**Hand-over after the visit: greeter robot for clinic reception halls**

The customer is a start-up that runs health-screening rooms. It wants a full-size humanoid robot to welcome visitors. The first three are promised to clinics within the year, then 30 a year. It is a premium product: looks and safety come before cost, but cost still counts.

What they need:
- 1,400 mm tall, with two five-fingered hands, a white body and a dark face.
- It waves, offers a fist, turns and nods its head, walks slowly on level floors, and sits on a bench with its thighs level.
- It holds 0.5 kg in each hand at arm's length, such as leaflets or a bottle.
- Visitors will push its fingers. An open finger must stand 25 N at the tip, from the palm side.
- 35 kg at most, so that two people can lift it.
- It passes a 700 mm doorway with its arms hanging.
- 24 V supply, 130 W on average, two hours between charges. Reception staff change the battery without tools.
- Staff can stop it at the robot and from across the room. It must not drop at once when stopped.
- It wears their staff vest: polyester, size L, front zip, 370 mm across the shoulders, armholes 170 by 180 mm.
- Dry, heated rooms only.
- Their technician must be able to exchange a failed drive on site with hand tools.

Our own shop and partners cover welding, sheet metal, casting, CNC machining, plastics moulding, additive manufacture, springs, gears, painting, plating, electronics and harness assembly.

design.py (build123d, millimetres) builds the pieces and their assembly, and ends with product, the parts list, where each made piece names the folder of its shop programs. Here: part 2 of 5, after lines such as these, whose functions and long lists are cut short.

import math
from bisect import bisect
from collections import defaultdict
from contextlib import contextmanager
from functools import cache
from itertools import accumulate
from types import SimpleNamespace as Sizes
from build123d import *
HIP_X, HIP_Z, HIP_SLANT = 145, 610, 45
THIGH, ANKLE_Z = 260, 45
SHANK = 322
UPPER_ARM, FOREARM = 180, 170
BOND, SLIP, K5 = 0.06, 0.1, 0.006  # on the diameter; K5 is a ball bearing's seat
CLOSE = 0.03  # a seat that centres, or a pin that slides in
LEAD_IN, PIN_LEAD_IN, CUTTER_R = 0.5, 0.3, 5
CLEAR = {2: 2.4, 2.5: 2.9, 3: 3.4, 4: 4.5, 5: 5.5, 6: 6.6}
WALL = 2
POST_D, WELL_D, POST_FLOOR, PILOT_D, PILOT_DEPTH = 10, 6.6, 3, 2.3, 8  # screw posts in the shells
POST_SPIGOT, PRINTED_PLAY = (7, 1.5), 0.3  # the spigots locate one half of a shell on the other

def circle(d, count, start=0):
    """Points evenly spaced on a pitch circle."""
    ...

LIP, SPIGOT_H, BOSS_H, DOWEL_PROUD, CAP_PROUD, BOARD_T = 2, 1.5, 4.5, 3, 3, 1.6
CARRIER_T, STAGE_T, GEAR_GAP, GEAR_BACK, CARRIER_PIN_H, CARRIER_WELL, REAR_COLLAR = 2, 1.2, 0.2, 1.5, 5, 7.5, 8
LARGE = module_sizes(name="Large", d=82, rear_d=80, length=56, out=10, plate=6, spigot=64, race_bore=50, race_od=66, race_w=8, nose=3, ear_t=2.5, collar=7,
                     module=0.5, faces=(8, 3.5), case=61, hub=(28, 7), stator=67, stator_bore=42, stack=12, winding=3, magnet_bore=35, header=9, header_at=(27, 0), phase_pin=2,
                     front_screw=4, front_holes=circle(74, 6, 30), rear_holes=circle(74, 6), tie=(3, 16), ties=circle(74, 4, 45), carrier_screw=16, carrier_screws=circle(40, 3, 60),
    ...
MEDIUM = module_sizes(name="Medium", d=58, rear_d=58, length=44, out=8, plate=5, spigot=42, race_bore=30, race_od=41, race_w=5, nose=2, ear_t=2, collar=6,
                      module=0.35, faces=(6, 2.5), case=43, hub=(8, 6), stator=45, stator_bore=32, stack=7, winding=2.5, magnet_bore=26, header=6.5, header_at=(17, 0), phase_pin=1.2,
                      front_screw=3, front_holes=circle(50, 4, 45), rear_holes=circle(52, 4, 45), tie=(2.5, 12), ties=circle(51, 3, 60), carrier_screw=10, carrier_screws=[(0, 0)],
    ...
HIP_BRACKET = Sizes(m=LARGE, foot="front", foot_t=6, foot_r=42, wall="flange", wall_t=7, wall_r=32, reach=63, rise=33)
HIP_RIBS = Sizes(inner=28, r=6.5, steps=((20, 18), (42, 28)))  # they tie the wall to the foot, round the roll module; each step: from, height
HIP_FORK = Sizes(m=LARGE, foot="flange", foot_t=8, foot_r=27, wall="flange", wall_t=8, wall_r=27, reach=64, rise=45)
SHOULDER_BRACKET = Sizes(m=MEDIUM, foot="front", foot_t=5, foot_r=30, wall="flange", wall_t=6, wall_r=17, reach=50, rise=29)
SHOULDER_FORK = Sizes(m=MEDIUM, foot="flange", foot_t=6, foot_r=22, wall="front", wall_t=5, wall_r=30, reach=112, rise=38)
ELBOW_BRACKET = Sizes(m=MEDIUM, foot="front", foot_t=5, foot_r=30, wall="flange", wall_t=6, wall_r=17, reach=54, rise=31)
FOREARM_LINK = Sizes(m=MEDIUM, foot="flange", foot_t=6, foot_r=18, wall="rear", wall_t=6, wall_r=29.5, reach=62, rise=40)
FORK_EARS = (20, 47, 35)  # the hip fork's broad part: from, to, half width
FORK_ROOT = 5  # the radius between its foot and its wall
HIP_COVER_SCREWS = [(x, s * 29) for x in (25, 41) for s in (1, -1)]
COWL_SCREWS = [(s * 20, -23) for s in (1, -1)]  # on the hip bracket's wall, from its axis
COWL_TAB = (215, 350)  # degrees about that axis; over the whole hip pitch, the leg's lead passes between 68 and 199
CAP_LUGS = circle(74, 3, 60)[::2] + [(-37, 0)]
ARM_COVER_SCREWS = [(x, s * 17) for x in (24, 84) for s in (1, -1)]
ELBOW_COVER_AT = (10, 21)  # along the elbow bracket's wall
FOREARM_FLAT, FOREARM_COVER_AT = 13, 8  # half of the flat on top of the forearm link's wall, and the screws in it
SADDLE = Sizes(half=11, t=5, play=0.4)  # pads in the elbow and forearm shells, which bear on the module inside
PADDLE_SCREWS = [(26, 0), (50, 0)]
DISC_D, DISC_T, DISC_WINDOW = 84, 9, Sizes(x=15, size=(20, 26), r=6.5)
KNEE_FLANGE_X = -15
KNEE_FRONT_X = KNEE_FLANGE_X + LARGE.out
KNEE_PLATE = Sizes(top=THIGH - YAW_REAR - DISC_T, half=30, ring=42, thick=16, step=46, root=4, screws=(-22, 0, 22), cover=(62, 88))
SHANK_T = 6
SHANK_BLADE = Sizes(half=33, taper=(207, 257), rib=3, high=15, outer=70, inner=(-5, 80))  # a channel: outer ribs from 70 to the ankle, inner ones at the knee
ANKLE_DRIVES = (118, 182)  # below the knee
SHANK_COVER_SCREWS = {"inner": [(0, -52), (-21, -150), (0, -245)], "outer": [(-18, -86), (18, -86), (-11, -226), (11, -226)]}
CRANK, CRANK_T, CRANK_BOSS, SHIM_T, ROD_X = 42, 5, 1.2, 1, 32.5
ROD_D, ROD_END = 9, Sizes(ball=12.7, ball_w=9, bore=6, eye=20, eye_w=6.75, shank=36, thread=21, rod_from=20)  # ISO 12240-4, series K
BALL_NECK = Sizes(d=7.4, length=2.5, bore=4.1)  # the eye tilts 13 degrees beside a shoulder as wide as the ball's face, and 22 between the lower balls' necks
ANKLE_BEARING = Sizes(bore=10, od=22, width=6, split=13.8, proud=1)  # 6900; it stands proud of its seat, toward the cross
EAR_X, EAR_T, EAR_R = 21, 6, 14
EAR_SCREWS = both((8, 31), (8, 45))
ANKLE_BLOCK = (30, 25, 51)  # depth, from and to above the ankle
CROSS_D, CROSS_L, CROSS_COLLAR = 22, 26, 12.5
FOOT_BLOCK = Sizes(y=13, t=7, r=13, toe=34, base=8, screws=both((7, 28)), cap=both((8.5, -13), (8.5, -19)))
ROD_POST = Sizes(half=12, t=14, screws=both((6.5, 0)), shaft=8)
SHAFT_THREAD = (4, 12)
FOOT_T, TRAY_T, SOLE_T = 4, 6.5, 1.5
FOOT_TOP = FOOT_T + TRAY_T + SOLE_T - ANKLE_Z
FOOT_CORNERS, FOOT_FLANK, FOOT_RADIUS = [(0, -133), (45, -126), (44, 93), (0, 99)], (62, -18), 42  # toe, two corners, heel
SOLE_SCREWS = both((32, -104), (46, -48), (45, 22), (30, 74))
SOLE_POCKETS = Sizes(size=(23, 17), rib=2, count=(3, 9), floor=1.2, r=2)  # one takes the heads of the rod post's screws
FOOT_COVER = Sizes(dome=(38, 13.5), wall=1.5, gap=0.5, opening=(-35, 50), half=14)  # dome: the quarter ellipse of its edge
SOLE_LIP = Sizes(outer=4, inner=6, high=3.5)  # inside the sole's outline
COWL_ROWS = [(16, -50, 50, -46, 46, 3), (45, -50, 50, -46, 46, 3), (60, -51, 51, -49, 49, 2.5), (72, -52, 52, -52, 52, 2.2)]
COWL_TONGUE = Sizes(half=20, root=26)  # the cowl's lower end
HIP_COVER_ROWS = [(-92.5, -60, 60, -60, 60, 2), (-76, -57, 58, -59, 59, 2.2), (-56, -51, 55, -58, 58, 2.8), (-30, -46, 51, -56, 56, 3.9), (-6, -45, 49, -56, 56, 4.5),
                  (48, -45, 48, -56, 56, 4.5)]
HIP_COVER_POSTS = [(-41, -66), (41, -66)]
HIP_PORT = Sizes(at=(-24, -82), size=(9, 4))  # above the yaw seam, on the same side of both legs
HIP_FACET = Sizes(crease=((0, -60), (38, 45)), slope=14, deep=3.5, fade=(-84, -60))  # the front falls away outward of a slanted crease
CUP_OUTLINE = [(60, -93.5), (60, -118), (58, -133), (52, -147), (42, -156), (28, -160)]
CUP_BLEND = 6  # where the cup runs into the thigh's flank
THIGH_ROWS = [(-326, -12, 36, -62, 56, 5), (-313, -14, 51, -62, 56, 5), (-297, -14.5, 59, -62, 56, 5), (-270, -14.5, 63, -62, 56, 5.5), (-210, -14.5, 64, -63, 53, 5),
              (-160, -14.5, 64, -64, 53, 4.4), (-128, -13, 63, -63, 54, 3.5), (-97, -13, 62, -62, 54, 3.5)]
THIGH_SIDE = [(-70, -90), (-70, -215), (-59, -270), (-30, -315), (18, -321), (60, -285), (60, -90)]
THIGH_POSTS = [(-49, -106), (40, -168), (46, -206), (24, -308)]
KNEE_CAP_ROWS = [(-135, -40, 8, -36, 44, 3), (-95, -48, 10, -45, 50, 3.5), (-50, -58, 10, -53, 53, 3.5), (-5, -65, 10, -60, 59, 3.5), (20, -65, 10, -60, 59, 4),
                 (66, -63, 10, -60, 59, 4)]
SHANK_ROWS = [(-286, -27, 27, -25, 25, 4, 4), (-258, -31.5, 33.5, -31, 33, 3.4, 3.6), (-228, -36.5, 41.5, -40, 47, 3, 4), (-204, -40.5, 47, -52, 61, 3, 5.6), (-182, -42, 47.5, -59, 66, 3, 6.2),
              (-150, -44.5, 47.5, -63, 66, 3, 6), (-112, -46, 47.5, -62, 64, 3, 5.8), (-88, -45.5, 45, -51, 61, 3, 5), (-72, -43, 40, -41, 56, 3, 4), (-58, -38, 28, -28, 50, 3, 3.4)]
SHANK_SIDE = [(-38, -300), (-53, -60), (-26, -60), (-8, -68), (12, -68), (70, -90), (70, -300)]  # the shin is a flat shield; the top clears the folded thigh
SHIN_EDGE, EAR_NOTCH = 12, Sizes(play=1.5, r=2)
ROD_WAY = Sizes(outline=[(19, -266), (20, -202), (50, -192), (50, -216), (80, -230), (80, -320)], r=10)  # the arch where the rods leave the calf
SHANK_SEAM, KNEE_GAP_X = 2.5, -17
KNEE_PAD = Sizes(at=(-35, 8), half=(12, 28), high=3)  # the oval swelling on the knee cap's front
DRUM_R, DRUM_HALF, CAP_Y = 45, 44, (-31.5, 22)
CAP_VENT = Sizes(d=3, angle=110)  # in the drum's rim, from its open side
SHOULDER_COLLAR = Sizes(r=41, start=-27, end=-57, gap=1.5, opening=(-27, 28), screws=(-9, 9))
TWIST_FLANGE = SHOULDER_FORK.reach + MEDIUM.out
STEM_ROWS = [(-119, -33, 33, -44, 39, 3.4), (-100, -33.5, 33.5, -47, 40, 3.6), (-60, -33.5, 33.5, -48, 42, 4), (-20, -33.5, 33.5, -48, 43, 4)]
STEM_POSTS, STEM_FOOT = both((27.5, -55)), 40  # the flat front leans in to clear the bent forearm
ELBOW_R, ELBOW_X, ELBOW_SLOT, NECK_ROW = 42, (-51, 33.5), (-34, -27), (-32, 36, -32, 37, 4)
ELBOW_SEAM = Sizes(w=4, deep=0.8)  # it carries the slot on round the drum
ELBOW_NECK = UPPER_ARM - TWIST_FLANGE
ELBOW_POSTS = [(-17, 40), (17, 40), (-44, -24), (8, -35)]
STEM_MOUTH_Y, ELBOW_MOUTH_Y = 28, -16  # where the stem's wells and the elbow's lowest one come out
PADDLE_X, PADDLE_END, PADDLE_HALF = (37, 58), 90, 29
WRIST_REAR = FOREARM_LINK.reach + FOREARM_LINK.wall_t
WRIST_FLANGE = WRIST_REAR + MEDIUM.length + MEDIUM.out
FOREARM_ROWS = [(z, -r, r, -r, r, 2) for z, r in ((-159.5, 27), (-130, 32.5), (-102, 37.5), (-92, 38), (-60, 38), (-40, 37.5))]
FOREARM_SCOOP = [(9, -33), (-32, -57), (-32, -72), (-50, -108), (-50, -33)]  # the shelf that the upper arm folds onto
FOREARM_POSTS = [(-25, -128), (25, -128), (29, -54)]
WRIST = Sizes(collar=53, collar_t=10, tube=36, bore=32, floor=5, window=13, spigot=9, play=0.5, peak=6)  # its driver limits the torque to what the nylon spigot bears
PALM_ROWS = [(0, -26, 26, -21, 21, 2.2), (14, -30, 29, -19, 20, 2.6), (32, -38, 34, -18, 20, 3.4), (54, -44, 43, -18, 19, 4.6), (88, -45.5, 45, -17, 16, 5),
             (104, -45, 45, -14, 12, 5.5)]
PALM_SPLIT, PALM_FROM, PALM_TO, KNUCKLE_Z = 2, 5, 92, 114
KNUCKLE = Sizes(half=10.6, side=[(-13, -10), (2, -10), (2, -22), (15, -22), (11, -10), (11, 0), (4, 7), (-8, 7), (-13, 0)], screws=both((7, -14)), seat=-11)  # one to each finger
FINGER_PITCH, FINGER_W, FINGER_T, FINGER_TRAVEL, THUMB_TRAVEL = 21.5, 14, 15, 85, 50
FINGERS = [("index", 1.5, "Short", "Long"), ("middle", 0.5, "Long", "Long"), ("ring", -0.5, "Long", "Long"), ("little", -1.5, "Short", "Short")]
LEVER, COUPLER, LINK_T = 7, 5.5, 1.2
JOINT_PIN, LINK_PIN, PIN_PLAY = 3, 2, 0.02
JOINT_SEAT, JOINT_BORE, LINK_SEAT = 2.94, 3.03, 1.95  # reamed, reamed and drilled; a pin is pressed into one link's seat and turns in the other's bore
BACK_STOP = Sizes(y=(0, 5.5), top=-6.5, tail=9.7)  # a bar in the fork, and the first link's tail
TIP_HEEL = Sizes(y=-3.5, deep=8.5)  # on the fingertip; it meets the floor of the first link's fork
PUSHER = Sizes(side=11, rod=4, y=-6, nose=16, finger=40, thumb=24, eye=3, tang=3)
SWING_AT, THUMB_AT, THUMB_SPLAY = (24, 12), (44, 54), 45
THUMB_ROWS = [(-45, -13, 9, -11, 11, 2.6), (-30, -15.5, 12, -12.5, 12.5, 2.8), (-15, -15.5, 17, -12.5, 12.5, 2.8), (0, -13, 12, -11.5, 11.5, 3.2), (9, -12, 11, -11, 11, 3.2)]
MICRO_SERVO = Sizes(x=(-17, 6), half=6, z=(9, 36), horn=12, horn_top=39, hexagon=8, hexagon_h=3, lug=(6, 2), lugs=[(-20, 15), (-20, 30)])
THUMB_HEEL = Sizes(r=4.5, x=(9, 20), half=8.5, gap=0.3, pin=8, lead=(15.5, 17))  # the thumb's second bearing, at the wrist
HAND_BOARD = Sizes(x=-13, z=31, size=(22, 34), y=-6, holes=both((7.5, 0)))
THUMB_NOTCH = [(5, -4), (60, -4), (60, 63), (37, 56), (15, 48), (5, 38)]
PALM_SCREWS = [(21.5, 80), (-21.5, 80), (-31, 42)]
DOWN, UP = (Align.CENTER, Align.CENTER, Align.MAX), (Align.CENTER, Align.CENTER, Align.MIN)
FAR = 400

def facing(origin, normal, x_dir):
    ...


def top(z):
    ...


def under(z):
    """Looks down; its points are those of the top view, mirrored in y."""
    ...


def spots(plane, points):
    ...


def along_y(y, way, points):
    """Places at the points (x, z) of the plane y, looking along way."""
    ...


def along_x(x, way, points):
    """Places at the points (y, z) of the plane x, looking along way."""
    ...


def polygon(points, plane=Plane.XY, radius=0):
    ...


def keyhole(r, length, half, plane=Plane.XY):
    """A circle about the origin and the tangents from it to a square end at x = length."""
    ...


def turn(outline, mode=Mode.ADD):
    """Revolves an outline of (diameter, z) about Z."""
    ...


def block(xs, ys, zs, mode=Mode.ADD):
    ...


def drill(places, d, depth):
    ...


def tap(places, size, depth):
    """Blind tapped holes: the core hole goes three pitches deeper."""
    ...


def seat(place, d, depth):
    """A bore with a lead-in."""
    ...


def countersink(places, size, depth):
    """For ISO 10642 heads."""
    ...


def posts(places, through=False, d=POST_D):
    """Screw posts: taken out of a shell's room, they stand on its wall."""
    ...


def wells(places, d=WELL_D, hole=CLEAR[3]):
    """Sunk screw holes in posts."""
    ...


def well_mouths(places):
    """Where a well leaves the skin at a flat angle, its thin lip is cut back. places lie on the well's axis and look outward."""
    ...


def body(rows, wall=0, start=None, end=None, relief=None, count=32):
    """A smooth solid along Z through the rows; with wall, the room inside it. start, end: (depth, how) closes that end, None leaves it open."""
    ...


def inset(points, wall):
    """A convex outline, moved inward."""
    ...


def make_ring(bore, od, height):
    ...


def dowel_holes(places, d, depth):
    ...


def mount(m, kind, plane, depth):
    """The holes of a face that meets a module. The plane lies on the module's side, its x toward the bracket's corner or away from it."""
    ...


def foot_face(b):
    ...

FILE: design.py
def wall_face(b):
    """The side of the wall that the module lies on: outside, but for a housing held by its front."""
    inside = b.wall == "front"
    return facing((b.reach + b.wall_t * (not inside), 0, b.rise), (-1 if inside else 1, 0, 0), (0, 0, 1))


def blended(*sketches):
    """One outline, with inside corners that a cutter can follow."""
    with BuildSketch() as outline:
        add(sketches)
        if len(sketches) > 1:
            offset(amount=CUTTER_R)
            offset(amount=-CUTTER_R)
    return outline.sketch


def angle(b, *lugs):
    root = min(b.foot_r, b.wall_r)
    extrude(blended(keyhole(b.foot_r, b.reach, root), *lugs), b.foot_t)
    block((b.reach, b.reach + b.wall_t), (-root, root), (0, b.foot_t))
    extrude(keyhole(b.wall_r, b.rise - b.foot_t, root, facing((b.reach, 0, b.rise), (1, 0, 0), (0, 0, -1))), b.wall_t)
    mount(b.m, b.foot, foot_face(b), b.foot_t)
    mount(b.m, b.wall, wall_face(b), b.wall_t)


def cowl_screws():
    b = HIP_BRACKET
    return along_x(b.reach + b.wall_t, 1, [(y, b.rise + z) for y, z in COWL_SCREWS])


def hip_ribs(start):
    b, ribs = HIP_BRACKET, HIP_RIBS
    with BuildSketch(foot_face(b)) as sketch:
        add(keyhole(b.foot_r, b.reach, b.wall_r))
        with Locations((start, 0)):
            Rectangle(FAR, FAR, align=(Align.MIN, Align.CENTER), mode=Mode.INTERSECT)
        Circle(b.m.d / 2 + 1, mode=Mode.SUBTRACT)
        with Locations((b.reach, 0)):
            RectangleRounded(b.reach, 2 * ribs.inner, ribs.r, align=(Align.MAX, Align.CENTER), mode=Mode.SUBTRACT)
    return sketch.sketch


def make_hip_bracket():
    b = HIP_BRACKET
    with BuildPart() as part:
        angle(b)
        for start, height in HIP_RIBS.steps:
            extrude(hip_ribs(start), height - b.foot_t)
        drill(cowl_screws(), 3, b.wall_t)
    return part.part


def make_hip_fork():
    b, (start, end, half) = HIP_FORK, FORK_EARS
    with BuildPart() as part:
        angle(b, polygon([(0, -20), (start, -half), (end, -half), (end + 16, -20), (end + 16, 20), (end, half), (start, half), (0, 20)], radius=6))
        fillet(part.edges().sort_by_distance((b.reach, 0, b.foot_t))[0], FORK_ROOT)
        drill(spots(foot_face(b), HIP_COVER_SCREWS), 3, b.foot_t)
    return part.part


def collar_screws():
    b = SHOULDER_BRACKET
    return spots(under(0), [(b.reach + b.wall_t / 2, y) for y in SHOULDER_COLLAR.screws])


def make_shoulder_bracket():
    b = SHOULDER_BRACKET
    with BuildSketch() as lugs:
        for x, y in CAP_LUGS:
            SlotCenterPoint((x * 0.8, y * 0.8), (x, y), 9)
    with BuildPart() as part:
        angle(b, lugs.sketch)
        drill(spots(foot_face(b), CAP_LUGS), CLEAR[3], b.foot_t)
        tap(collar_screws(), 2.5, 6)
    return part.part


def make_shoulder_fork():
    b = SHOULDER_FORK
    with BuildPart() as part:
        angle(b)
        drill(spots(foot_face(b), ARM_COVER_SCREWS), 3, b.foot_t)
        with BuildSketch(), Locations((b.reach / 2 + 4, 0)):
            SlotOverall(72, 12)
        extrude(amount=b.foot_t, mode=Mode.SUBTRACT)
    return part.part


def elbow_cover_screw(way):
    b = ELBOW_BRACKET
    return along_y(way * b.wall_r, way, [(b.reach + b.wall_t / 2, z) for z in ELBOW_COVER_AT])


def make_elbow_bracket():
    with BuildPart() as part:
        angle(ELBOW_BRACKET)
        tap(elbow_cover_screw(1) + elbow_cover_screw(-1), 3, 7)
    return part.part


def forearm_cover_screw():
    b = FOREARM_LINK
    return spots(top(b.rise + b.wall_r), [(b.reach + b.wall_t / 2, s * FOREARM_COVER_AT) for s in (1, -1)])


def make_forearm_link():
    b = FOREARM_LINK
    with BuildPart() as part:
        extrude(keyhole(b.wall_r, b.wall_r, FOREARM_FLAT, wall_face(b)), -b.wall_t)
        angle(b)
        drill(spots(foot_face(b), PADDLE_SCREWS), 3, b.foot_t)
        drill(forearm_cover_screw(), 3, 9)
    return part.part


# ================================================================ leg frame
# Where the brackets lie on their links.
SLANT = Rot(0, -HIP_SLANT, 0)  # its z runs up the hip pitch axis, into the pelvis
HIP_BRACKET_AT = facing((0, -HIP_BRACKET.rise, 0), (0, 1, 0), Plane(SLANT).z_dir).location
HIP_FORK_AT = facing((0, -HIP_FORK.rise, 0), (0, 1, 0), (0, 0, -1)).location
DISC_SCREW_X = KNEE_FRONT_X - LARGE.plate + KNEE_PLATE.thick / 2


def disc_screws():
    return spots(top(-CAP_PROUD - 0.2), [(DISC_SCREW_X, y) for y in KNEE_PLATE.screws])


def make_thigh_disc():
    """Under the yaw module, whose cap it takes as a pilot; both leads pass its window."""
    with BuildPart() as part:
        Cylinder(DISC_D / 2, DISC_T, align=DOWN)
        seat(Location(), LARGE.seat, CAP_PROUD + 0.2)
        drill(spots(top(0), LARGE.rear_holes), CLEAR[3], DISC_T)
        with BuildSketch(), Locations((DISC_WINDOW.x, 0)):
            RectangleRounded(*DISC_WINDOW.size, DISC_WINDOW.r)
        extrude(amount=-DISC_T, mode=Mode.SUBTRACT)
        countersink(disc_screws(), 5, DISC_T)
    return part.part


def make_knee_plate():
    """About the knee axis, x up the thigh; the module stands on z = 0."""
    k, t = KNEE_PLATE, LARGE.plate
    with BuildPart() as part:
        extrude(keyhole(k.ring, k.step, k.half), -t)
        block((k.step, k.top), (-k.half, k.half), (-t, k.thick - t))
        fillet(part.edges().sort_by_distance((k.step, 0, 0))[0], k.root)
        with BuildSketch(top(-2)), Locations(((k.step + k.top) / 2 - 7, 0)):
            RectangleRounded(k.top - k.step - 22, 2 * k.half - 24, 7)
        extrude(amount=k.thick, mode=Mode.SUBTRACT)
        mount(LARGE, "front", Plane.XY, t)
        tap(along_x(k.top, 1, [(y, k.thick / 2 - t) for y in k.screws]), 5, 12)
        for way in (1, -1):
            tap(along_y(way * k.half, way, [(x, k.thick / 2 - t) for x in k.cover]), 3, 7)
    return part.part


def shank_outline(less=0):
    b, end = SHANK_BLADE, SHANK - ANKLE_BLOCK[1]
    knee, ankle = b.half - less, ANKLE_BLOCK[0] / 2 + SLIP + b.rib - less
    edge = [(0, knee), (b.taper[0], knee), (b.taper[1], ankle), (end + less, ankle)]
    with BuildSketch() as outline:
        add(polygon(edge + [(x, -y) for x, y in reversed(edge)]))
        fillet([v for v in outline.vertices() if round(v.X) in b.taper], 40)
        Circle(knee)
    return outline.sketch


def make_shank_plate():
    """About the knee axis, x down the shank; the knee flange and the ankle modules lie on z = 0."""
    (upper, lower), b = ANKLE_DRIVES, SHANK_BLADE
    with BuildPart() as part:
        extrude(shank_outline(), -SHANK_T)
        for span, z in (((b.outer, SHANK), 0), (b.inner, -SHANK_T - b.high)):
            with BuildSketch(top(z)):
                add(shank_outline())
                add(shank_outline(b.rib), mode=Mode.SUBTRACT)
                with Locations((span[0], 0)):
                    Rectangle(span[1] - span[0], FAR, align=(Align.MIN, Align.CENTER), mode=Mode.INTERSECT)
            extrude(amount=b.high)
        mount(LARGE, "flange", Plane.XY, SHANK_T)
        mount(MEDIUM, "front", Plane(Pos(upper, 0)), SHANK_T)
        mount(MEDIUM, "rear", Plane(Pos(lower, 0)), SHANK_T)
        drill(spots(top(0), [(SHANK - z, y) for y, z in EAR_SCREWS]), CLEAR[4], SHANK_T)
        drill(spots(top(0), sorted({(-z, s * y) for y, z in sum(SHANK_COVER_SCREWS.values(), []) for s in (1, -1)})), 3, SHANK_T)
    return part.part


def make_crank():
    """The rod end lies on the flat side; the boss lengthens its screw's thread."""
    with BuildPart() as part:
        with BuildSketch():
            add(keyhole(17, CRANK, 7))
            with Locations((CRANK, 0)):
                Circle(7)
        extrude(amount=-CRANK_T)
        with Locations((CRANK, 0)):
            Cylinder(5, CRANK_BOSS, align=UP)
        mount(MEDIUM, "flange", Plane.XY, CRANK_T)
        drill([Pos(CRANK, 0, CRANK_BOSS)], 6, CRANK_BOSS + CRANK_T)
    return part.part


def rod_length(drive):
    return SHANK - drive - 2 * ROD_END.rod_from


def make_rod(drive):
    with BuildPart() as part:
        Cylinder(ROD_D / 2, rod_length(drive), align=UP)
        tap([top(rod_length(drive)).location, under(0).location], 6, ROD_END.shank - ROD_END.rod_from + 2)
    return part.part


def make_rod_end():
    e = ROD_END
    with BuildPart() as part:
        Cylinder(e.eye / 2, e.eye_w)
        with Locations(Plane.YZ):
            Cylinder(e.bore / 2 - 0.01, e.shank, align=UP)
        Sphere((e.ball + SLIP) / 2, mode=Mode.SUBTRACT)
    return part.part


def make_rod_ball():
    e = ROD_END
    with BuildPart() as part:
        Sphere(e.ball / 2)
        Box(e.eye, e.eye, e.ball_w, mode=Mode.INTERSECT)
        Hole(e.bore / 2)
    return part.part


def make_ball_collar():
    return make_ring(BALL_NECK.bore, BALL_NECK.d, BALL_NECK.length)


def bearing_seat(place, depth):
    seat(place, ANKLE_BEARING.od + CLOSE, ANKLE_BEARING.width - ANKLE_BEARING.proud)
    drill([place], ANKLE_BEARING.od - 3, depth)


def make_ankle_ear():
    """About the ankle's pitch axis, x up the shank; z = 0 looks at the cross."""
    with BuildPart() as part:
        extrude(keyhole(EAR_R, ANKLE_BLOCK[2], ANKLE_BLOCK[0] / 2), -EAR_T)
        bearing_seat(Location(), EAR_T)
        drill(spots(top(0), [(z, y) for y, z in EAR_SCREWS]), CLEAR[4], EAR_T)
    return part.part


def make_ankle_block():
    depth, start, end = ANKLE_BLOCK
    with BuildPart() as part:
        block((start, end), (-depth / 2, depth / 2), (KNEE_FLANGE_X, EAR_X))
        for plane in (top(EAR_X), under(KNEE_FLANGE_X)):
            tap(spots(plane, [(z, y) for y, z in EAR_SCREWS]), 4, 11)
    return part.part


def journals(d, mouth):
    """Half of a shaft of diameter d that ends in an ankle bearing, whose seat begins at mouth."""
    b, c = ANKLE_BEARING, LEAD_IN
    j, shoulder = b.bore + K5, mouth - b.proud
    return [(d, shoulder), (j, shoulder), (j, shoulder + b.width - c), (j - 2 * c, shoulder + b.width)]


def whole_shaft(half):
    return [(d, z) for d, z in reversed(half)] + [(d, -z) for d, z in half]


CROSS_OUTLINE = whole_shaft([(CROSS_D, CROSS_L / 2 - 1), (CROSS_D - 2, CROSS_L / 2), (CROSS_COLLAR, CROSS_L / 2), *journals(CROSS_COLLAR, EAR_X)])
ROLL_PIN_D = 12
ROLL_PIN_OUTLINE = whole_shaft(journals(ROLL_PIN_D - CLOSE, FOOT_BLOCK.y))
SHAFT_SHOULDER = ROD_X - ROD_END.ball_w / 2
ROD_SHAFT_OUTLINE = whole_shaft([(ROD_POST.shaft - CLOSE, SHAFT_SHOULDER - BALL_NECK.length), (BALL_NECK.d, SHAFT_SHOULDER - BALL_NECK.length), (BALL_NECK.d, SHAFT_SHOULDER),
                                 (ROD_END.bore - CLOSE, SHAFT_SHOULDER), (ROD_END.bore - CLOSE, SHAFT_SHOULDER + ROD_END.ball_w - 0.1)])


def solid_shaft(outline):
    turn([(0, outline[0][1]), *outline, (0, outline[-1][1])])


def make_ankle_cross():
    with BuildPart() as part:
        solid_shaft(CROSS_OUTLINE)
        drill(along_x(CROSS_D / 2, 1, [(0, 0)]), ROLL_PIN_D, CROSS_D)
    return part.part


def make_roll_pin():
    with BuildPart() as part:
        solid_shaft(ROLL_PIN_OUTLINE)
    return part.part


def make_rod_shaft():
    end = ROD_SHAFT_OUTLINE[0][1]
    with BuildPart() as part:
        solid_shaft(ROD_SHAFT_OUTLINE)
        tap([top(end).location, under(-end).location], *SHAFT_THREAD)
    return part.part


def make_foot_block():
    """About the ankle's roll axis, x down to the foot plate; z = 0 looks at the cross."""
    f = FOOT_BLOCK
    with BuildPart() as part:
        extrude(keyhole(f.r, -FOOT_TOP, f.r), -f.t)
        block((-FOOT_TOP - f.base, -FOOT_TOP), (-f.r, f.r), (f.y - f.toe, 0))
        bearing_seat(Location(), f.t)
        drill(along_x(-FOOT_TOP, 1, [(x, f.y - y) for x, y in f.screws]), CLEAR[4], f.base)
        drill(spots(top(0), [(-z, x) for x, z in f.cap]), 3, f.t)
    return part.part


def make_bearing_cover():
    f = FOOT_BLOCK
    with BuildPart() as part:
        extrude(keyhole(f.r, -FOOT_TOP - f.base - 1, f.r), -2)
        drill(spots(top(0), [(-z, x) for x, z in f.cap]), CLEAR[3], 2)
    return part.part


def make_rod_post():
    """About the rod shaft, x down to the foot plate."""
    p = ROD_POST
    with BuildPart() as part:
        extrude(keyhole(p.t / 2, -FOOT_TOP, p.t / 2), p.half, both=True)
        seat(Pos(0, 0, p.half), p.shaft, 2 * p.half)
        tap(along_x(-FOOT_TOP, 1, [(y, x) for x, y in p.screws]), 5, 11)
    return part.part


def foot_outline(z, less=0):
    """Eight tangent arcs: toe, heel, two flanks and four corners."""
    with BuildSketch(top(z)) as sketch:
        with BuildLine():
            toe, front, rear, heel = FOOT_CORNERS
            for a, b, bulge in ((front, rear, FOOT_FLANK), (rear, (-rear[0], rear[1]), heel), ((-rear[0], rear[1]), (-front[0], front[1]), (-FOOT_FLANK[0], FOOT_FLANK[1])), ((-front[0], front[1]), front, toe)):
                ThreePointArc(a, bulge, b)
        make_face()
        fillet(sketch.vertices(), FOOT_RADIUS)
        if less:
            offset(amount=-less)
    return sketch.sketch


def foot_block_screws():
    return [(x, s * y) for x, y in FOOT_BLOCK.screws for s in (-1, 1)]


def rod_post_screws():
    return [(x, CRANK + y) for x, y in ROD_POST.screws]


def make_foot_plate():
    with BuildPart() as part:
        extrude(foot_outline(0, SOLE_LIP.inner + FOOT_COVER.gap), -FOOT_T)
        drill(spots(top(0), SOLE_SCREWS), CLEAR[3], FOOT_T)
        drill(spots(top(0), foot_block_screws()), 4, FOOT_T)
        drill(spots(top(0), rod_post_screws()), CLEAR[5], FOOT_T)
    return part.part


def foot_dome(wall):
    wide, high = (size - wall for size in FOOT_COVER.dome)
    return Solid.make_loft([foot_outline(high * math.sin(a), wall + wide * (1 - math.cos(a))).wire() for a in map(math.radians, range(0, 90, 12))])


def make_foot_cover():
    """It stands on the plate by its posts, with its rim just above the tray's top, z = 0. Its opening passes the ankle's blocks and the rod post."""
    c, screws = FOOT_COVER, spots(top(FOOT_T), SOLE_SCREWS)
    skin, hollow = foot_dome(0), foot_dome(c.wall)
    with BuildPart() as room:
        add(hollow)
        add(posts(screws), mode=Mode.SUBTRACT)
        block((-c.half - c.wall, c.half + c.wall), (c.opening[0] - c.wall, c.opening[1] + c.wall), (FOOT_T + c.gap, FAR), Mode.SUBTRACT)
    with BuildPart() as part:
        add(skin)
        add(room.part, mode=Mode.SUBTRACT)
        block((-c.half, c.half), c.opening, (0, FAR), Mode.SUBTRACT)
        split(bisect_by=top(c.gap))
        wells(screws, 6)
    return part.part


def make_sole_tray():
    """A grid of ribs carries the plate, and a lip runs round it."""
    p = SOLE_POCKETS
    across_pitch, along_pitch = (side + p.rib for side in p.size)
    with BuildPart() as part:
        extrude(foot_outline(0), -TRAY_T)
        extrude(foot_outline(0, SOLE_LIP.outer), SOLE_LIP.high)
        extrude(foot_outline(0, SOLE_LIP.inner), SOLE_LIP.high, mode=Mode.SUBTRACT)
        with BuildSketch(), Locations((0, CRANK - 3 * along_pitch)), GridLocations(across_pitch, along_pitch, *p.count):
            RectangleRounded(*p.size, p.r)
        extrude(amount=p.floor - TRAY_T, mode=Mode.SUBTRACT)
        drill(spots(top(0), SOLE_SCREWS), PILOT_D, TRAY_T)
    return part.part


def make_sole():
    with BuildPart() as part:
        extrude(foot_outline(0), -SOLE_T)
    return part.part


# ================================================================ leg shells
def cowl_posts():
    return [SLANT.inverse() * HIP_BRACKET_AT * p for p in cowl_screws()]


@cache
def make_hip_cowl():
    """The sleeve round the hip bracket; Z is the pitch axis, X points up and outward."""
    inside = HIP_BRACKET.reach + HIP_BRACKET.wall_t
    sleeve, room, envelope = body(COWL_ROWS), body(COWL_ROWS, WALL), body(COWL_ROWS, WALL / 2)
    with BuildPart() as tab:
        extrude(polygon([(0, 0), *[circle(FAR, 1, a)[0] for a in COWL_TAB]], top(inside)), WALL)
        drill([Pos(0, 0, inside + WALL)], LARGE.head + 1, WALL)
        add(envelope, mode=Mode.INTERSECT)
    with BuildPart() as part:
        add(sleeve)
        add(room, mode=Mode.SUBTRACT)
        add(tab.part)
        drill(along_y(FAR / 2, 1, [(0, 0)]), 100, FAR)
        block((0, FAR), (-FAR, FAR), (0, 42), Mode.SUBTRACT)
        block((-FAR, 0), (-FAR, -COWL_TONGUE.half), (0, FORK_EARS[2] + 2), Mode.SUBTRACT)  # the fork's way when the robot sits
        block((-FAR, 0), (COWL_TONGUE.half, FAR), (0, COWL_TONGUE.root), Mode.SUBTRACT)
        drill([p * Pos(0, 0, WALL) for p in cowl_posts()], CLEAR[3], WALL)
    return part.part


def hip_cover_screws():
    return [HIP_FORK_AT * p for p in spots(under(0), HIP_COVER_SCREWS)]


def ramp(value, start, end):
    """Rises smoothly from 0 at start to 1 at end."""
    t = min(max((value - start) / (end - start), 0), 1)
    return t * t * (3 - 2 * t)


def hip_facet(x, y, z):
    f, (low, high) = HIP_FACET, map(Vector, HIP_FACET.crease)
    beyond = (Vector(x, z) - low).cross((high - low).normalized()).Z
    return -min(max(beyond, 0) * math.tan(math.radians(f.slope)), f.deep) * ramp(-y, 34, 52) * ramp(z, *f.fade)


@cache
def hip_cover():
    form = dict(end=(47, "y"), relief=hip_facet)
    skin = body(HIP_COVER_ROWS, **form)
    room = body(HIP_COVER_ROWS, WALL, **form).cut(*posts(hip_cover_screws()), *posts(along_y(0, 1, HIP_COVER_POSTS), True))
    with BuildPart() as part:
        add(skin)
        add(room, mode=Mode.SUBTRACT)
        extrude(polygon([(0, 0), (62, 62), (-80, 62), (-80, -60), (-36, -52)], Plane.XZ), 49, both=True, mode=Mode.SUBTRACT)  # the bracket's way
    return part.part


def spigot_tips(places):
    return [p * Pos(0, 0, -POST_SPIGOT[1]) for p in places]


def meeting_posts(places, screwed):
    """places lie in the seam and look into the half that the screws enter, which has the spigots."""
    (d, high), tips = POST_SPIGOT, spigot_tips(places)
    if screwed:
        with Locations(*tips):
            Cone(d / 2 - PIN_LEAD_IN, d / 2, high, align=UP)
        wells(tips)
    else:
        drill(places, d + PRINTED_PLAY, high)
        drill(tips, PILOT_D, PILOT_DEPTH - 1)


def half_shell(whole, way, joined, sunk=(), screwed=False, hole=CLEAR[3]):
    """The front (way -1) or rear half. joined: the posts between the halves, whose screws enter this half if screwed; sunk: screws into the frame."""
    with BuildPart() as part:
        add(whole)
        split(bisect_by=facing((0, 0, 0), (0, way, 0), (1, 0, 0)), keep=Keep.TOP)
        if joined:
            meeting_posts(along_y(0, way if screwed else -way, joined), screwed)
        if sunk:
            wells(sunk, hole=hole)
    return part.part


@cache
def hip_front():
    return half_shell(hip_cover(), -1, HIP_COVER_POSTS, hip_cover_screws())


def make_hip_front(side):
    half, (x, z) = hip_front(), HIP_PORT.at
    with BuildPart() as part:
        add(half)
        with BuildSketch(Plane.XZ), Locations((side * x, z)):
            SlotOverall(*HIP_PORT.size)
        extrude(amount=FAR, mode=Mode.SUBTRACT)
    return part.part


@cache
def make_hip_back():
    return half_shell(hip_cover(), 1, HIP_COVER_POSTS, screwed=True)


def thigh_cover_screws():
    return along_y(KNEE_PLATE.half, 1, [(DISC_SCREW_X, x - THIGH) for x in KNEE_PLATE.cover])


def thigh_body(wall):
    """The cup round the yaw module and the outer body round the knee module."""
    rim, *bowl = [(r - wall, z + wall * (1 - r / CUP_OUTLINE[0][0]) * 1.8) for r, z in CUP_OUTLINE]
    flank = body(THIGH_ROWS, wall, end=(22, "flat"))
    with BuildPart() as part:
        add(flank)
        extrude(polygon(inset(THIGH_SIDE, wall), Plane.YZ, 12 - wall), FAR / 2, both=True, mode=Mode.INTERSECT)
        with BuildSketch(Plane.XZ.rotated((0, 0, 20))):
            with BuildLine():
                Polyline(bowl[-1], (0, bowl[-1][1]), (0, rim[1] + wall), (rim[0], rim[1] + wall), bowl[0])
                Spline(*bowl, tangents=((0, -1), (-1, 0)))
            make_face()
        revolve(axis=Axis.Z)
        if not wall:
            fillet(part.edges(Select.NEW), CUP_BLEND)
    return part.part


@cache
def thigh_cover():
    skin = thigh_body(0)
    room = thigh_body(WALL).cut(*posts(thigh_cover_screws()), *posts(along_y(0, 1, THIGH_POSTS), True))
    with BuildPart() as part:
        add(skin)
        add(room, mode=Mode.SUBTRACT)
        drill(along_x(KNEE_FRONT_X, 1, [(0, -THIGH)]), 106, 20)  # open toward the shank
    return part.part


@cache
def make_thigh_front():
    return half_shell(thigh_cover(), -1, THIGH_POSTS)


@cache
def make_thigh_back():
    return half_shell(thigh_cover(), 1, THIGH_POSTS, thigh_cover_screws(), screwed=True)


def shank_cover_screws(which):
    return along_x(KNEE_FLANGE_X - SHANK_T, -1, SHANK_COVER_SCREWS[which]) if which == "inner" else along_x(KNEE_FLANGE_X, 1, SHANK_COVER_SCREWS[which])

def knee_pad(x, y, z):
    u, v = ((a - b) / half for a, b, half in zip((x, z), KNEE_PAD.at, KNEE_PAD.half))
    return KNEE_PAD.high * math.exp(-u ** 2 - v ** 4) * (y < 0)


def shank_body(wall):
    calf, knee = body(SHANK_ROWS, wall), body(KNEE_CAP_ROWS, wall, end=(44, "x"), relief=knee_pad)
    with BuildPart() as cap:
        add(knee)
        block((KNEE_GAP_X + wall, FAR), (-FAR, FAR), (-FAR, FAR), Mode.SUBTRACT)
    with BuildPart() as part:
        add(calf)
        extrude(polygon(inset(SHANK_SIDE, wall), Plane.YZ, 6 - wall), FAR / 2, both=True, mode=Mode.INTERSECT)
        fillet(part.faces().filter_by(GeomType.PLANE).sort_by(Axis.Y)[0].edges(), SHIN_EDGE - wall)
        add(cap.part)
    return part.part


@cache
def shank_cover():
    skin, room, (depth, _, end) = shank_body(0), shank_body(WALL), ANKLE_BLOCK
    with BuildPart() as part:
        add(skin)
        add(room, mode=Mode.SUBTRACT)
        extrude(polygon(ROD_WAY.outline, Plane.YZ, ROD_WAY.r), FAR / 2, both=True, mode=Mode.SUBTRACT)
        with BuildSketch(Plane.YZ), Locations((0, -SHANK)):
            RectangleRounded(depth + 2 * EAR_NOTCH.play, 2 * (end + EAR_NOTCH.play), EAR_NOTCH.r)
        extrude(amount=FAR, both=True, mode=Mode.SUBTRACT)
    return part.part, shank_body(WALL / 2)


def shank_half(which):
    way, (whole, envelope) = -1 if which == "inner" else 1, shank_cover()
    with BuildPart() as stands:
        add(posts(shank_cover_screws(which)))
        add(envelope, mode=Mode.INTERSECT)
    with BuildPart() as part:
        add(whole)
        split(bisect_by=facing((way * SHANK_SEAM / 2, 0, 0), (way, 0, 0), (0, 1, 0)), keep=Keep.TOP)
        if which == "inner":
            block((KNEE_GAP_X - 5, 0), (-42, 42), (-83, -50), Mode.SUBTRACT)  # the shank plate's way
            block((KNEE_GAP_X, 0), (-FAR, 0), (-77, -50), Mode.SUBTRACT)
        add(stands.part)
        wells(shank_cover_screws(which))
    return part.part


@cache
def make_shank_inner():
    return shank_half("inner")


@cache
def make_shank_outer():
    return shank_half("outer")


# ================================================================ arm
SHOULDER_BRACKET_AT = facing((0, -SHOULDER_BRACKET.rise, 0), (0, 1, 0), (-1, 0, 0)).location
SHOULDER_FORK_AT = facing((0, -SHOULDER_FORK.rise, 0), (0, 1, 0), (0, 0, -1)).location
ELBOW_BRACKET_AT = facing((ELBOW_BRACKET.rise, 0, 0), (-1, 0, 0), (0, 0, 1)).location
FOREARM_LINK_AT = facing((FOREARM_LINK.rise, 0, 0), (-1, 0, 0), (0, 0, -1)).location


def make_shoulder_cap():
    """The drum's rim, drawn in the shoulder bracket's place; it is open toward the trunk."""
    b = SHOULDER_BRACKET
    start, end = (y + b.rise for y in CAP_Y)
    with BuildPart() as part:
        turn([(2 * (DRUM_R - WALL), start), (2 * DRUM_R, start), (2 * DRUM_R, end), (2 * (DRUM_R - WALL), end)])
        extrude(polygon([(0, 0), (60, -66), (60, 66)], top(start)), end - start, mode=Mode.SUBTRACT)
        with BuildSketch(foot_face(b)):
            for x, y in CAP_LUGS:
                SlotCenterPoint((x * 1.04, y * 1.04), (x * 1.08, y * 1.08), 9)
        extrude(amount=14)
        drill(spots(under(b.foot_t), CAP_LUGS), PILOT_D, PILOT_DEPTH + 2)
        drill([Rot(0, 0, s * CAP_VENT.angle) * along_x(DRUM_R, 1, [(0, (start + end) / 2)])[0] for s in (1, -1)], CAP_VENT.d, 2 * WALL)
    return part.part


def make_shoulder_collar():
    """The sleeve between trunk and drum, about the shoulder's centre. Its pad straddles the bracket's corner."""
    c, b, screws = SHOULDER_COLLAR, SHOULDER_BRACKET, [SHOULDER_BRACKET_AT * p for p in collar_screws()]
    with BuildPart() as part:
        with BuildSketch(Plane.YZ.offset(c.start)):
            Circle(c.r)
            Circle(c.r - WALL, mode=Mode.SUBTRACT)
        extrude(amount=c.end - c.start)
        with BuildSketch(Plane.YZ.offset(c.end)):
            Circle(c.r - WALL / 2)
            with Locations((WALL - b.rise, 0)):
                Rectangle(FAR, FAR, align=(Align.MAX, Align.CENTER), mode=Mode.INTERSECT)
                Rectangle(2 * WALL, 2 * (b.wall_r + PRINTED_PLAY), mode=Mode.SUBTRACT)
        extrude(amount=-b.reach - c.end)
        with BuildSketch(Plane.YZ.offset(-b.reach)):
            Circle(c.r - WALL / 2)
            with Locations((-b.rise, 0)):
                Rectangle(FAR, FAR, align=(Align.MAX, Align.CENTER), mode=Mode.INTERSECT)
        extrude(amount=WALL)
        drill(along_y(FAR / 2, 1, [(0, 0)]), 2 * (DRUM_R + c.gap), FAR)
        block((-b.reach, 0), c.opening, (-FAR, 0), Mode.SUBTRACT)
        wells(screws, 5, CLEAR[2.5])
    return part.part


def arm_cover_screws():
    return [SHOULDER_FORK_AT * p for p in spots(under(0), ARM_COVER_SCREWS)]


def drum(r, start, end, edge, plane):
    with BuildPart() as part:
        with BuildSketch(plane.offset(start)):
            Circle(r)
        extrude(amount=end - start)
        fillet(part.edges().filter_by(GeomType.CIRCLE), edge)
    return part.part


@cache
def arm_cover():
    flat = lambda w: extrude(polygon([(w - DRUM_HALF, 0), (w - DRUM_HALF, -DRUM_R - 2), (w - STEM_FOOT, -TWIST_FLANGE - 3), (60, -TWIST_FLANGE - 3), (60, 0)], Plane.YZ), FAR / 2, both=True)
    stem = lambda w: body(STEM_ROWS, w) & flat(w)
    skin, room = (drum(DRUM_R - w, w - DRUM_HALF, DRUM_HALF - w, 5 - w, Plane.XZ).fuse(stem(w)) for w in (0, WALL))
    room = room.cut(*posts(arm_cover_screws()), *posts(along_y(0, 1, STEM_POSTS), True))
    with BuildPart() as part:
        add(skin)
        add(room, mode=Mode.SUBTRACT)
        drill(along_y(CAP_Y[1] + 1, 1, [(0, 0)]), 2 * DRUM_R + 3, CAP_Y[1] - CAP_Y[0] + 2)  # the shoulder cap's place
    return part.part


def make_arm_front():
    return half_shell(arm_cover(), -1, STEM_POSTS, arm_cover_screws())


def make_arm_back():
    half = half_shell(arm_cover(), 1, STEM_POSTS, screwed=True)
    with BuildPart() as part:
        add(half)
        well_mouths([along_x(x, x, [(STEM_MOUTH_Y, z)])[0] for x, z in STEM_POSTS])
    return part.part


def saddles(plane):
    """Two pads, along the plane's x, on a module that stands on the plane's z."""
    with BuildSketch(plane) as pads:
        Rectangle(FAR, 2 * SADDLE.half)
        Circle((MEDIUM.d + SADDLE.play) / 2, mode=Mode.SUBTRACT)
    return extrude(pads.sketch, SADDLE.t / 2, both=True).solids()


def elbow_cover_screws():
    return [ELBOW_BRACKET_AT * p for p in elbow_cover_screw(1)]


def elbow_drum(wall):
    whole = drum(ELBOW_R - wall, ELBOW_X[0] + wall, FAR, 7 - wall, Plane.YZ)
    with BuildPart() as part:
        add(whole)
        split(bisect_by=Plane.YZ.offset(ELBOW_X[1] + 5 * wall), keep=Keep.BOTTOM)
        if not wall:
            with BuildSketch(Plane.YZ.offset(sum(ELBOW_SLOT) / 2)):
                Circle(ELBOW_R + 1)
                Circle(ELBOW_R - ELBOW_SEAM.deep, mode=Mode.SUBTRACT)
            extrude(amount=ELBOW_SEAM.w / 2, both=True, mode=Mode.SUBTRACT)
    return part.part


@cache
def elbow_cover():
    skin, room = (elbow_drum(w).fuse(body([(z, *NECK_ROW) for z in (10, ELBOW_NECK / 2, ELBOW_NECK)], w)) for w in (0, WALL))
    collar = Plane.YZ.offset(ELBOW_BRACKET.rise - ELBOW_BRACKET.foot_t - MEDIUM.length + REAR_COLLAR / 2)
    room = room.cut(*posts(elbow_cover_screws()), *posts(along_y(0, 1, ELBOW_POSTS), True), *saddles(collar))
    with BuildPart() as part:
        add(skin)
        add(room, mode=Mode.SUBTRACT)
        extrude(polygon([(0, 0), (-60, 40), (-60, -60), (30, -60)], Plane.YZ.offset(ELBOW_SLOT[0])), ELBOW_SLOT[1] - ELBOW_SLOT[0], mode=Mode.SUBTRACT)  # the cable's way
    return part.part


@cache
def make_elbow_front():
    half, (x, z) = half_shell(elbow_cover(), -1, ELBOW_POSTS, screwed=True), ELBOW_POSTS[-1]
    with BuildPart() as part:
        add(half)
        well_mouths(spots(under(z), [(x, -ELBOW_MOUTH_Y)]))
    return part.part


@cache
def make_elbow_back():
    return half_shell(elbow_cover(), 1, ELBOW_POSTS, elbow_cover_screws())


def make_paddle():
    """The cover of the forearm link, drawn in the link's place."""
    inner, outer = (FOREARM_LINK.rise - x for x in PADDLE_X)
    screws = spots(under(0), PADDLE_SCREWS)
    shapes = []
    for w in (0, WALL):
        with BuildPart() as shape:
            extrude(keyhole(ELBOW_R - w, PADDLE_END - w, PADDLE_HALF - w, top(inner)), outer + w - inner)
            fillet(shape.edges().filter_by(Axis.Z).group_by(Axis.X)[-1], 8 - w)
            fillet(shape.faces().sort_by(Axis.Z)[0].edges(), 5 - w)
        shapes.append(shape.part)
    with BuildPart() as part:
        add(shapes[0])
        add(shapes[1], mode=Mode.SUBTRACT)
        with Locations(*screws):
            Cylinder(POST_D / 2, -outer - WALL / 2, align=UP)
        wells(screws)
    return part.part


def forearm_cover_screws():
    return [FOREARM_LINK_AT * p for p in forearm_cover_screw()]


@cache
def forearm_cover():
    scoop = polygon(FOREARM_SCOOP, Plane.YZ)
    skin = body(FOREARM_ROWS) - extrude(scoop, FAR / 2, both=True)
    room = body(FOREARM_ROWS, WALL) - extrude(offset(scoop, WALL, kind=Kind.INTERSECTION), FAR / 2, both=True)
    room = room.cut(*posts(forearm_cover_screws()), *posts(along_x(0, 1, FOREARM_POSTS), True), *saddles(top(SADDLE.t - WRIST_REAR - MEDIUM.length)))
    with BuildPart() as part:
        add(skin)
        add(room, mode=Mode.SUBTRACT)
        drill(along_x(FAR / 2, 1, [(0, 0)]), 2 * ELBOW_R + 4, FAR)
        block((20, FAR), (-23, 23), (-WRIST_REAR - 1, 0), Mode.SUBTRACT)  # the link's way
        block((-30, FAR), (-19, 19), (-FOREARM_LINK.reach + 6, 0), Mode.SUBTRACT)
        block((20, FAR), (-13, 13), (-PADDLE_END - 1, 0), Mode.SUBTRACT)  # under the paddle
    return part.part


def forearm_half(way):
    whole = forearm_cover()
    with BuildPart() as part:
        add(whole)
        split(bisect_by=facing((0, 0, 0), (way, 0, 0), (0, 1, 0)), keep=Keep.TOP)
        meeting_posts(along_x(0, -1, FOREARM_POSTS), way < 0)
        if way < 0:
            wells(forearm_cover_screws())
    return part.part


@cache
def make_forearm_inner():
    return forearm_half(-1)


@cache
def make_forearm_outer():
    return forearm_half(1)


WRIST_LENGTH = FOREARM - WRIST_FLANGE
WRIST_WINDOW_Z = WRIST_LENGTH / 2 - 3  # for the hand's lead and its plug
WRIST_OUTSIDE = [(WRIST.collar - 2, WRIST_LENGTH), (WRIST.collar, WRIST_LENGTH - 1), (WRIST.collar, WRIST_LENGTH - WRIST.collar_t), (WRIST.tube, WRIST_LENGTH - WRIST.collar_t),
                 (WRIST.tube, LEAD_IN), (WRIST.tube - 2 * LEAD_IN, 0)]
WRIST_INSIDE = [(MEDIUM.boss + 2 * LEAD_IN, 0), (MEDIUM.boss, LEAD_IN), (MEDIUM.boss, WRIST.floor), (WRIST.bore, WRIST.floor), (WRIST.bore, WRIST_LENGTH - LEAD_IN),
                (WRIST.bore + 2 * LEAD_IN, WRIST_LENGTH)]


def radial(r, z, count=4, start=45):
    return [facing((x, y, z), (x, y, 0), (0, 0, 1)).location for x, y in circle(2 * r, count, start)]


def make_wrist_adapter():
    with BuildPart() as part:
        turn(WRIST_OUTSIDE + WRIST_INSIDE)
        drill(spots(under(0), MEDIUM.flange_holes), CLEAR[4], WRIST.floor)
        dowel_holes(spots(under(0), MEDIUM.dowels), MEDIUM.pin_hole, WRIST.floor)
        drill(radial(WRIST.collar / 2, WRIST_LENGTH - WRIST.collar_t / 2), 4, WRIST.collar / 2 - 10)
        drill(radial(WRIST.tube / 2, WRIST_WINDOW_Z, 1, 0), WRIST.window, 8)
    return part.part


# ================================================================ hand
def swung(r, angle):
    """(y, z) of a pin that lies r to the palm's side of a joint in the middle of the finger's travel, at an angle from there."""
    return r * math.cos(math.radians(angle)), abs(r) * math.sin(math.radians(angle))


LEVER_PIN = swung(-LEVER, -FINGER_TRAVEL / 2)  # on the first link, from the knuckle
ANCHOR_PIN = swung(COUPLER, -FINGER_TRAVEL / 2)  # in the fork, from the knuckle
TIP_PIN = swung(-COUPLER, -FINGER_TRAVEL / 2)  # on the fingertip, from its joint
KNUCKLE_R, TONGUE = 10, 4
THUMB_JOINT = facing((THUMB_AT[0], 0, THUMB_AT[1]), (math.sin(math.radians(THUMB_SPLAY)), 0, math.cos(math.radians(THUMB_SPLAY))), (0, 1, 0)).location


def across(points, half=FAR / 2):
    return along_x(half, 1, points)


def make_phalanx(length):
    half, t = FINGER_W / 2, FINGER_T / 2
    with BuildPart() as part:
        with BuildSketch(top(6.5)):
            RectangleRounded(FINGER_W, FINGER_T, 3.5)
        extrude(amount=length + t)
        extrude(keyhole(t + 0.01, length, t + 0.01, facing((0, 0, length), (1, 0, 0), (0, 0, -1))), FINGER_W, both=True, mode=Mode.INTERSECT)
        with BuildSketch(Plane.YZ) as lug:
            Circle(4.1)
            with Locations(LEVER_PIN):
                Circle(3)
            with BuildSketch(mode=Mode.PRIVATE) as tail:
                Circle(BACK_STOP.tail)
                Rectangle(t, BACK_STOP.tail, align=(Align.MAX, Align.MAX), mode=Mode.INTERSECT)
            add(tail.sketch)
            add(polygon([(LEVER_PIN[0] - 2.9, LEVER_PIN[1]), (2, -3), (2, 8), (0.3 - t, 8)]))
        extrude(lug.sketch, half - 0.5, both=True)
        block((-2.3, 2.3), (-t - 4, t), (-t - 4, 10), Mode.SUBTRACT)  # for the push rod
        block((-1, 1), (-5.8, 5.8), (0, length), Mode.SUBTRACT)  # for the coupling link
        block((-TONGUE - 0.3, TONGUE + 0.3), (-t - 1, t + 1), (length - TIP_HEEL.deep, length + t + 1), Mode.SUBTRACT)
        drill(across([(0, 0)]), JOINT_BORE, FAR)
        drill(across([(0, length)]), JOINT_SEAT, FAR)
        drill(across([LEVER_PIN]), LINK_SEAT, FAR)
    return part.part


def make_fingertip(length):
    half, t = FINGER_W / 2, FINGER_T / 2
    waist = [(length * 0.48, 0.9 - half, half - 0.9, -6, 6.4, 2.6), (length * 0.62, -half, half, -6, 7.8, 2.5)] if length > 40 else []
    pad = body([(t + 0.4, -half, half, -t + 0.3, t - 0.5, 3), (t + 5, -half, half, -t + 0.3, t - 0.3, 2.8), *waist, (length, 0.4 - half, half - 0.4, -4, 8.5, 2.3)], end=(13, "dome"))
    with BuildPart() as part:
        add(pad)
        extrude(keyhole(t - 0.2, t + 2, 5, facing((0, 0, 0), (1, 0, 0), (0, 0, 1))), TONGUE, both=True)
        block((-TONGUE, TONGUE), (0.3 - t, TIP_HEEL.y), (-TIP_HEEL.deep, 0))
        block((-1, 1), (-t - 1, t), (-TIP_HEEL.deep, 7), Mode.SUBTRACT)
        drill(across([(0, 0)]), JOINT_BORE, FAR)
        drill(across([TIP_PIN]), LINK_SEAT, FAR)
        if waist:
            with BuildSketch(top(waist[0][0])):
                Rectangle(2 * FINGER_W, 2 * FINGER_T)
                RectangleRounded(FINGER_W - 4, FINGER_T - 5, 4, mode=Mode.SUBTRACT)
            extrude(amount=0.7, both=True, mode=Mode.SUBTRACT)  # the groove that marks the last joint
    return part.part


def link_length(phalanx):
    return math.dist(ANCHOR_PIN, (TIP_PIN[0], TIP_PIN[1] + phalanx))


def make_finger_link(phalanx):
    ends = [(0, 0), (link_length(phalanx), 0)]
    with BuildPart() as part:
        with BuildSketch():
            with Locations(*ends):
                Circle(2.4)
            Rectangle(link_length(phalanx), 2.8, align=(Align.MIN, Align.CENTER))
        extrude(amount=LINK_T / 2, both=True)
        drill(spots(top(LINK_T), ends), LINK_PIN + PIN_PLAY, 2 * LINK_T)
    return part.part


def pusher_eye(length):
    return PUSHER.y, -PUSHER.nose - length + PUSHER.eye


def tang_screw(offset):
    """In the tang of a finger's actuator, looking out of the back of the hand."""
    y, z = pusher_eye(PUSHER.finger)
    return along_y(y - offset, -1, [(0, z)])


def make_pusher_case(length):
    """Drawn from the knuckle that it works. A finger's ends in a tapped tang, the thumb's in an eye."""
    p, tail = PUSHER, -PUSHER.nose - length
    with BuildPart() as part:
        with BuildSketch(top(-p.nose)), Locations((0, p.y)):
            RectangleRounded(p.side, p.side, 1.5)
        extrude(amount=-length)
        drill([Pos(0, p.y, -p.nose)], p.rod + SLIP, length - 7)
        if length == p.finger:
            for s in (1, -1):
                block((-p.side, p.side), (p.y + s * p.tang / 2, p.y + s * p.side), (tail, tail + 2 * p.eye), Mode.SUBTRACT)
            drill(tang_screw(p.tang / 2), 2, p.tang)
        else:
            drill(across([pusher_eye(length)]), LINK_PIN + PIN_PLAY, FAR)
    return part.part


def knuckle_screws():
    return along_y(KNUCKLE.seat + POST_FLOOR, -1, KNUCKLE.screws)


def make_knuckle():
    """The fork that a finger turns in. Its tab lies on the palm frame, and a key under it finds the actuator's slot."""
    k, p, gap = KNUCKLE, PUSHER, FINGER_W / 2 + PRINTED_PLAY
    with BuildPart() as part:
        with BuildSketch(Plane.YZ) as side:
            add(polygon(k.side))
            fillet([v for v in side.vertices() if v.Y > -1], 5)
        extrude(amount=k.half, both=True)
        block((-gap, gap), (-FAR, FAR), (-KNUCKLE_R, FAR), Mode.SUBTRACT)
        block((-gap, gap), BACK_STOP.y, (-KNUCKLE_R, BACK_STOP.top))
        block((-p.side / 2, p.side / 2), (0, PALM_SPLIT), (PALM_TO - KNUCKLE_Z, -p.nose - PRINTED_PLAY))
        drill(across([(0, 0)]), JOINT_SEAT, FAR)
        drill(across([ANCHOR_PIN]), LINK_SEAT, FAR)
        drill(along_y(PALM_SPLIT, -1, k.screws), 2, 7.6)
    return part.part


def make_pusher_rod(length):
    """Drawn from the middle of its slotted eye."""
    p = PUSHER
    with BuildPart() as part:
        with Locations((0, 0, -2.6)):
            Cylinder(p.rod / 2, p.nose + length - 17, align=DOWN)
        with BuildSketch(Plane.YZ):
            SlotCenterToCenter(2.2, 5.4)
        extrude(amount=1.9, both=True)
        with BuildSketch(Plane.YZ):
            SlotCenterToCenter(2.2, LINK_PIN + PIN_PLAY)
        extrude(amount=p.rod, both=True, mode=Mode.SUBTRACT)
    return part.part


def finger_bay(length):
    """The room of the thumb's root and its actuator, from the knuckle."""
    p, half = PUSHER, FINGER_W / 2 + 0.3
    with BuildPart() as root:
        block((-half, half), (-20, 20), (-KNUCKLE_R, 20))
        block((-half, half), BACK_STOP.y, (-KNUCKLE_R, BACK_STOP.top), Mode.SUBTRACT)
    with BuildPart() as bay:
        block((-p.side / 2 - 0.2, p.side / 2 + 0.2), (p.y - p.side / 2 - 0.2, p.y + p.side / 2 + 0.2), (-p.nose - length, 0))
        with Locations((0, p.y, -5)):
            Cylinder(p.rod, p.nose, align=DOWN)
    return root.part, bay.part


def palm_screws():
    return along_y(PALM_SPLIT, -1, PALM_SCREWS)


def hand_board_screws():
    return along_y(HAND_BOARD.y, 1, [(HAND_BOARD.x + x, HAND_BOARD.z + z) for x, z in HAND_BOARD.holes])


def swing_servo_screws():
    return along_y(SWING_AT[1] - MICRO_SERVO.lug[1] / 2, 1, [(SWING_AT[0] + x, z) for x, z in MICRO_SERVO.lugs])


@cache
def make_palm_frame():
    """The bright back of the hand, with the actuators' slots and the wrist spigot."""
    hand, p, h, s = body(PALM_ROWS), PUSHER, HAND_BOARD, MICRO_SERVO
    knuckles = [Pos(k * FINGER_PITCH, 0, KNUCKLE_Z) for _, k, _, _ in FINGERS]
    tail, slot, servo_end = KNUCKLE_Z - p.nose - p.finger, p.side / 2 + 0.2, SWING_AT[0] + s.x[0]
    with BuildPart() as part:
        add(hand)
        block((-FAR, FAR), (PALM_SPLIT, FAR), (PALM_FROM, FAR), Mode.SUBTRACT)
        block((SWING_AT[0] + 7, FAR), (-1.5, FAR), (PALM_FROM, tail - 1), Mode.SUBTRACT)  # the thumb's way
        block((servo_end - s.lug[0], SWING_AT[0] + s.x[1]), (0, SWING_AT[1] - s.half), s.z)
        block((servo_end - s.lug[0], servo_end - PRINTED_PLAY), (0, SWING_AT[1] - s.lug[1] / 2), s.z)
        extrude(keyhole(THUMB_HEEL.r + 0.5, 12, 9, facing((*SWING_AT, 0), (0, 0, 1), (-SWING_AT[0], -SWING_AT[1], 0))), PALM_FROM)
        drill([Pos(*SWING_AT, PALM_FROM)], JOINT_SEAT, PALM_FROM)
        turn([(0, 1), (0, -WRIST.spigot), (WRIST.bore - 2, -WRIST.spigot), (WRIST.bore - WRIST.play, 1 - WRIST.spigot), (WRIST.bore - WRIST.play, 1)])
        drill(radial(WRIST.bore / 2, -WRIST.collar_t / 2), 4.2, 2)
        drill([Pos(-7, -2, h.z - h.size[1] / 2)], WRIST.window, 30)
        with Locations(*knuckles):
            block((-slot, slot), (p.y - slot, 20), (2 * p.eye - p.nose - p.finger, PRINTED_PLAY - p.nose), Mode.SUBTRACT)
            block((-slot, slot), (p.y - p.tang / 2, 20), (-p.nose - p.finger, -p.nose), Mode.SUBTRACT)
            block((-p.rod + 0.5, p.rod - 0.5), (p.y - p.rod, 20), (-p.nose, 0), Mode.SUBTRACT)
        block((h.x - h.size[0] / 2 - 1, h.x + h.size[0] / 2 + 1), (h.y, FAR), (h.z - h.size[1] / 2 - 1, tail - 8), Mode.SUBTRACT)
        block((-38, 34), (-9, FAR), (tail - 9, tail + 0.01), Mode.SUBTRACT)  # the leads' trough
        wells([k * place for k in knuckles for place in knuckle_screws()], 5.2, 2.8)
        drill([k * place for k in knuckles for place in knuckle_screws()], 2.8, -KNUCKLE.seat)
        wells([k * place for k in knuckles for place in tang_screw(p.tang / 2)], 4.4, CLEAR[2])
        wells(palm_screws(), 4.8, 2.5)
        drill(hand_board_screws() + swing_servo_screws(), 1.7, 6)
    return part.part


@cache
def make_palm_cover():
    skin = body(PALM_ROWS)
    room = body(PALM_ROWS, WALL).cut(*posts(palm_screws(), True, 6))
    with BuildPart() as part:
        add(skin)
        add(room, mode=Mode.SUBTRACT)
        block((-FAR, FAR), (PALM_SPLIT, FAR), (PALM_FROM + 0.3, PALM_TO - 0.3), Mode.INTERSECT)
        extrude(polygon(THUMB_NOTCH, Plane.XZ, 4), FAR / 2, both=True, mode=Mode.SUBTRACT)
        drill(palm_screws(), 1.7, PILOT_DEPTH)
    return part.part


def make_thumb_base():
    """About the swing axis, forked round its servo; it houses the actuator that bends the thumb."""
    s, heel, (root, bay) = MICRO_SERVO, THUMB_HEEL, finger_bay(PUSHER.thumb + 9)
    ball = THUMB_JOINT * Rot(0, 0, 90) * body(THUMB_ROWS, start=(10, "dome"), end=(7, "flat"))
    with BuildPart() as part:
        add(ball)
        extrude(keyhole(7.5, 26, 8, top(s.horn_top)), 7)
        extrude(keyhole(heel.r, heel.x[0], heel.half, top(PALM_FROM + heel.gap)), s.z[0] - PALM_FROM - 2 * heel.gap)
        extrude(polygon([(heel.x[0], PALM_FROM + heel.gap), (heel.x[1], PALM_FROM + heel.gap), (heel.x[1] + 12, 28), (heel.x[0], 28)], Plane.XZ), heel.half, both=True)
        drill(along_y(FAR / 2, 1, [heel.lead]), 7, FAR)
        drill([Pos(0, 0, s.z[0])], JOINT_PIN + PRINTED_PLAY, s.z[0])
        with Locations(THUMB_JOINT):
            add(root, mode=Mode.SUBTRACT)
            drill(across([(0, 0)]), JOINT_SEAT, FAR)
            drill(across([ANCHOR_PIN, pusher_eye(PUSHER.thumb)], 20), LINK_SEAT, 40)
            add(bay, mode=Mode.SUBTRACT)
        extrude(horn_spline(top(s.horn_top), 0.1), s.hexagon_h, mode=Mode.SUBTRACT)
        block((-FAR, 0), (-s.hexagon / 2 - 0.1, s.hexagon / 2 + 0.1), (s.horn_top, s.horn_top + s.hexagon_h), Mode.SUBTRACT)  # the horn slides in by its flats
        drill([Pos(0, 0, s.horn_top + 7)], CLEAR[2], 7)
    return part.part


def horn_spline(plane, play=0):
    with BuildSketch(plane) as sketch:
        RegularPolygon(MICRO_SERVO.hexagon / 2 + play, 6, major_radius=False)
    return sketch.sketch


def make_micro_servo():
    s = MICRO_SERVO
    with BuildPart() as part:
        block(s.x, (-s.half, s.half), s.z)
        fillet(part.edges().filter_by(Axis.Z).group_by(Axis.X)[-1], 3)
        block((s.x[0] - s.lug[0], s.x[0]), (-s.lug[1] / 2, s.lug[1] / 2), s.z)
        drill(along_y(s.lug[1] / 2, 1, s.lugs), CLEAR[2], s.lug[1])
        drill([Pos(0, 0, s.z[1])], 5 + SLIP, 8)
    return part.part


def make_micro_horn():
    s = MICRO_SERVO
    with BuildPart() as part:
        turn([(0, s.z[1] - 7.9), (5, s.z[1] - 7.9), (5, s.z[1] + 0.2), (s.horn, s.z[1] + 0.2), (s.horn, s.horn_top), (0, s.horn_top)])
        extrude(horn_spline(top(s.horn_top)), s.hexagon_h)
        drill([Pos(0, 0, s.horn_top + s.hexagon_h)], 2, 6)
    return part.part
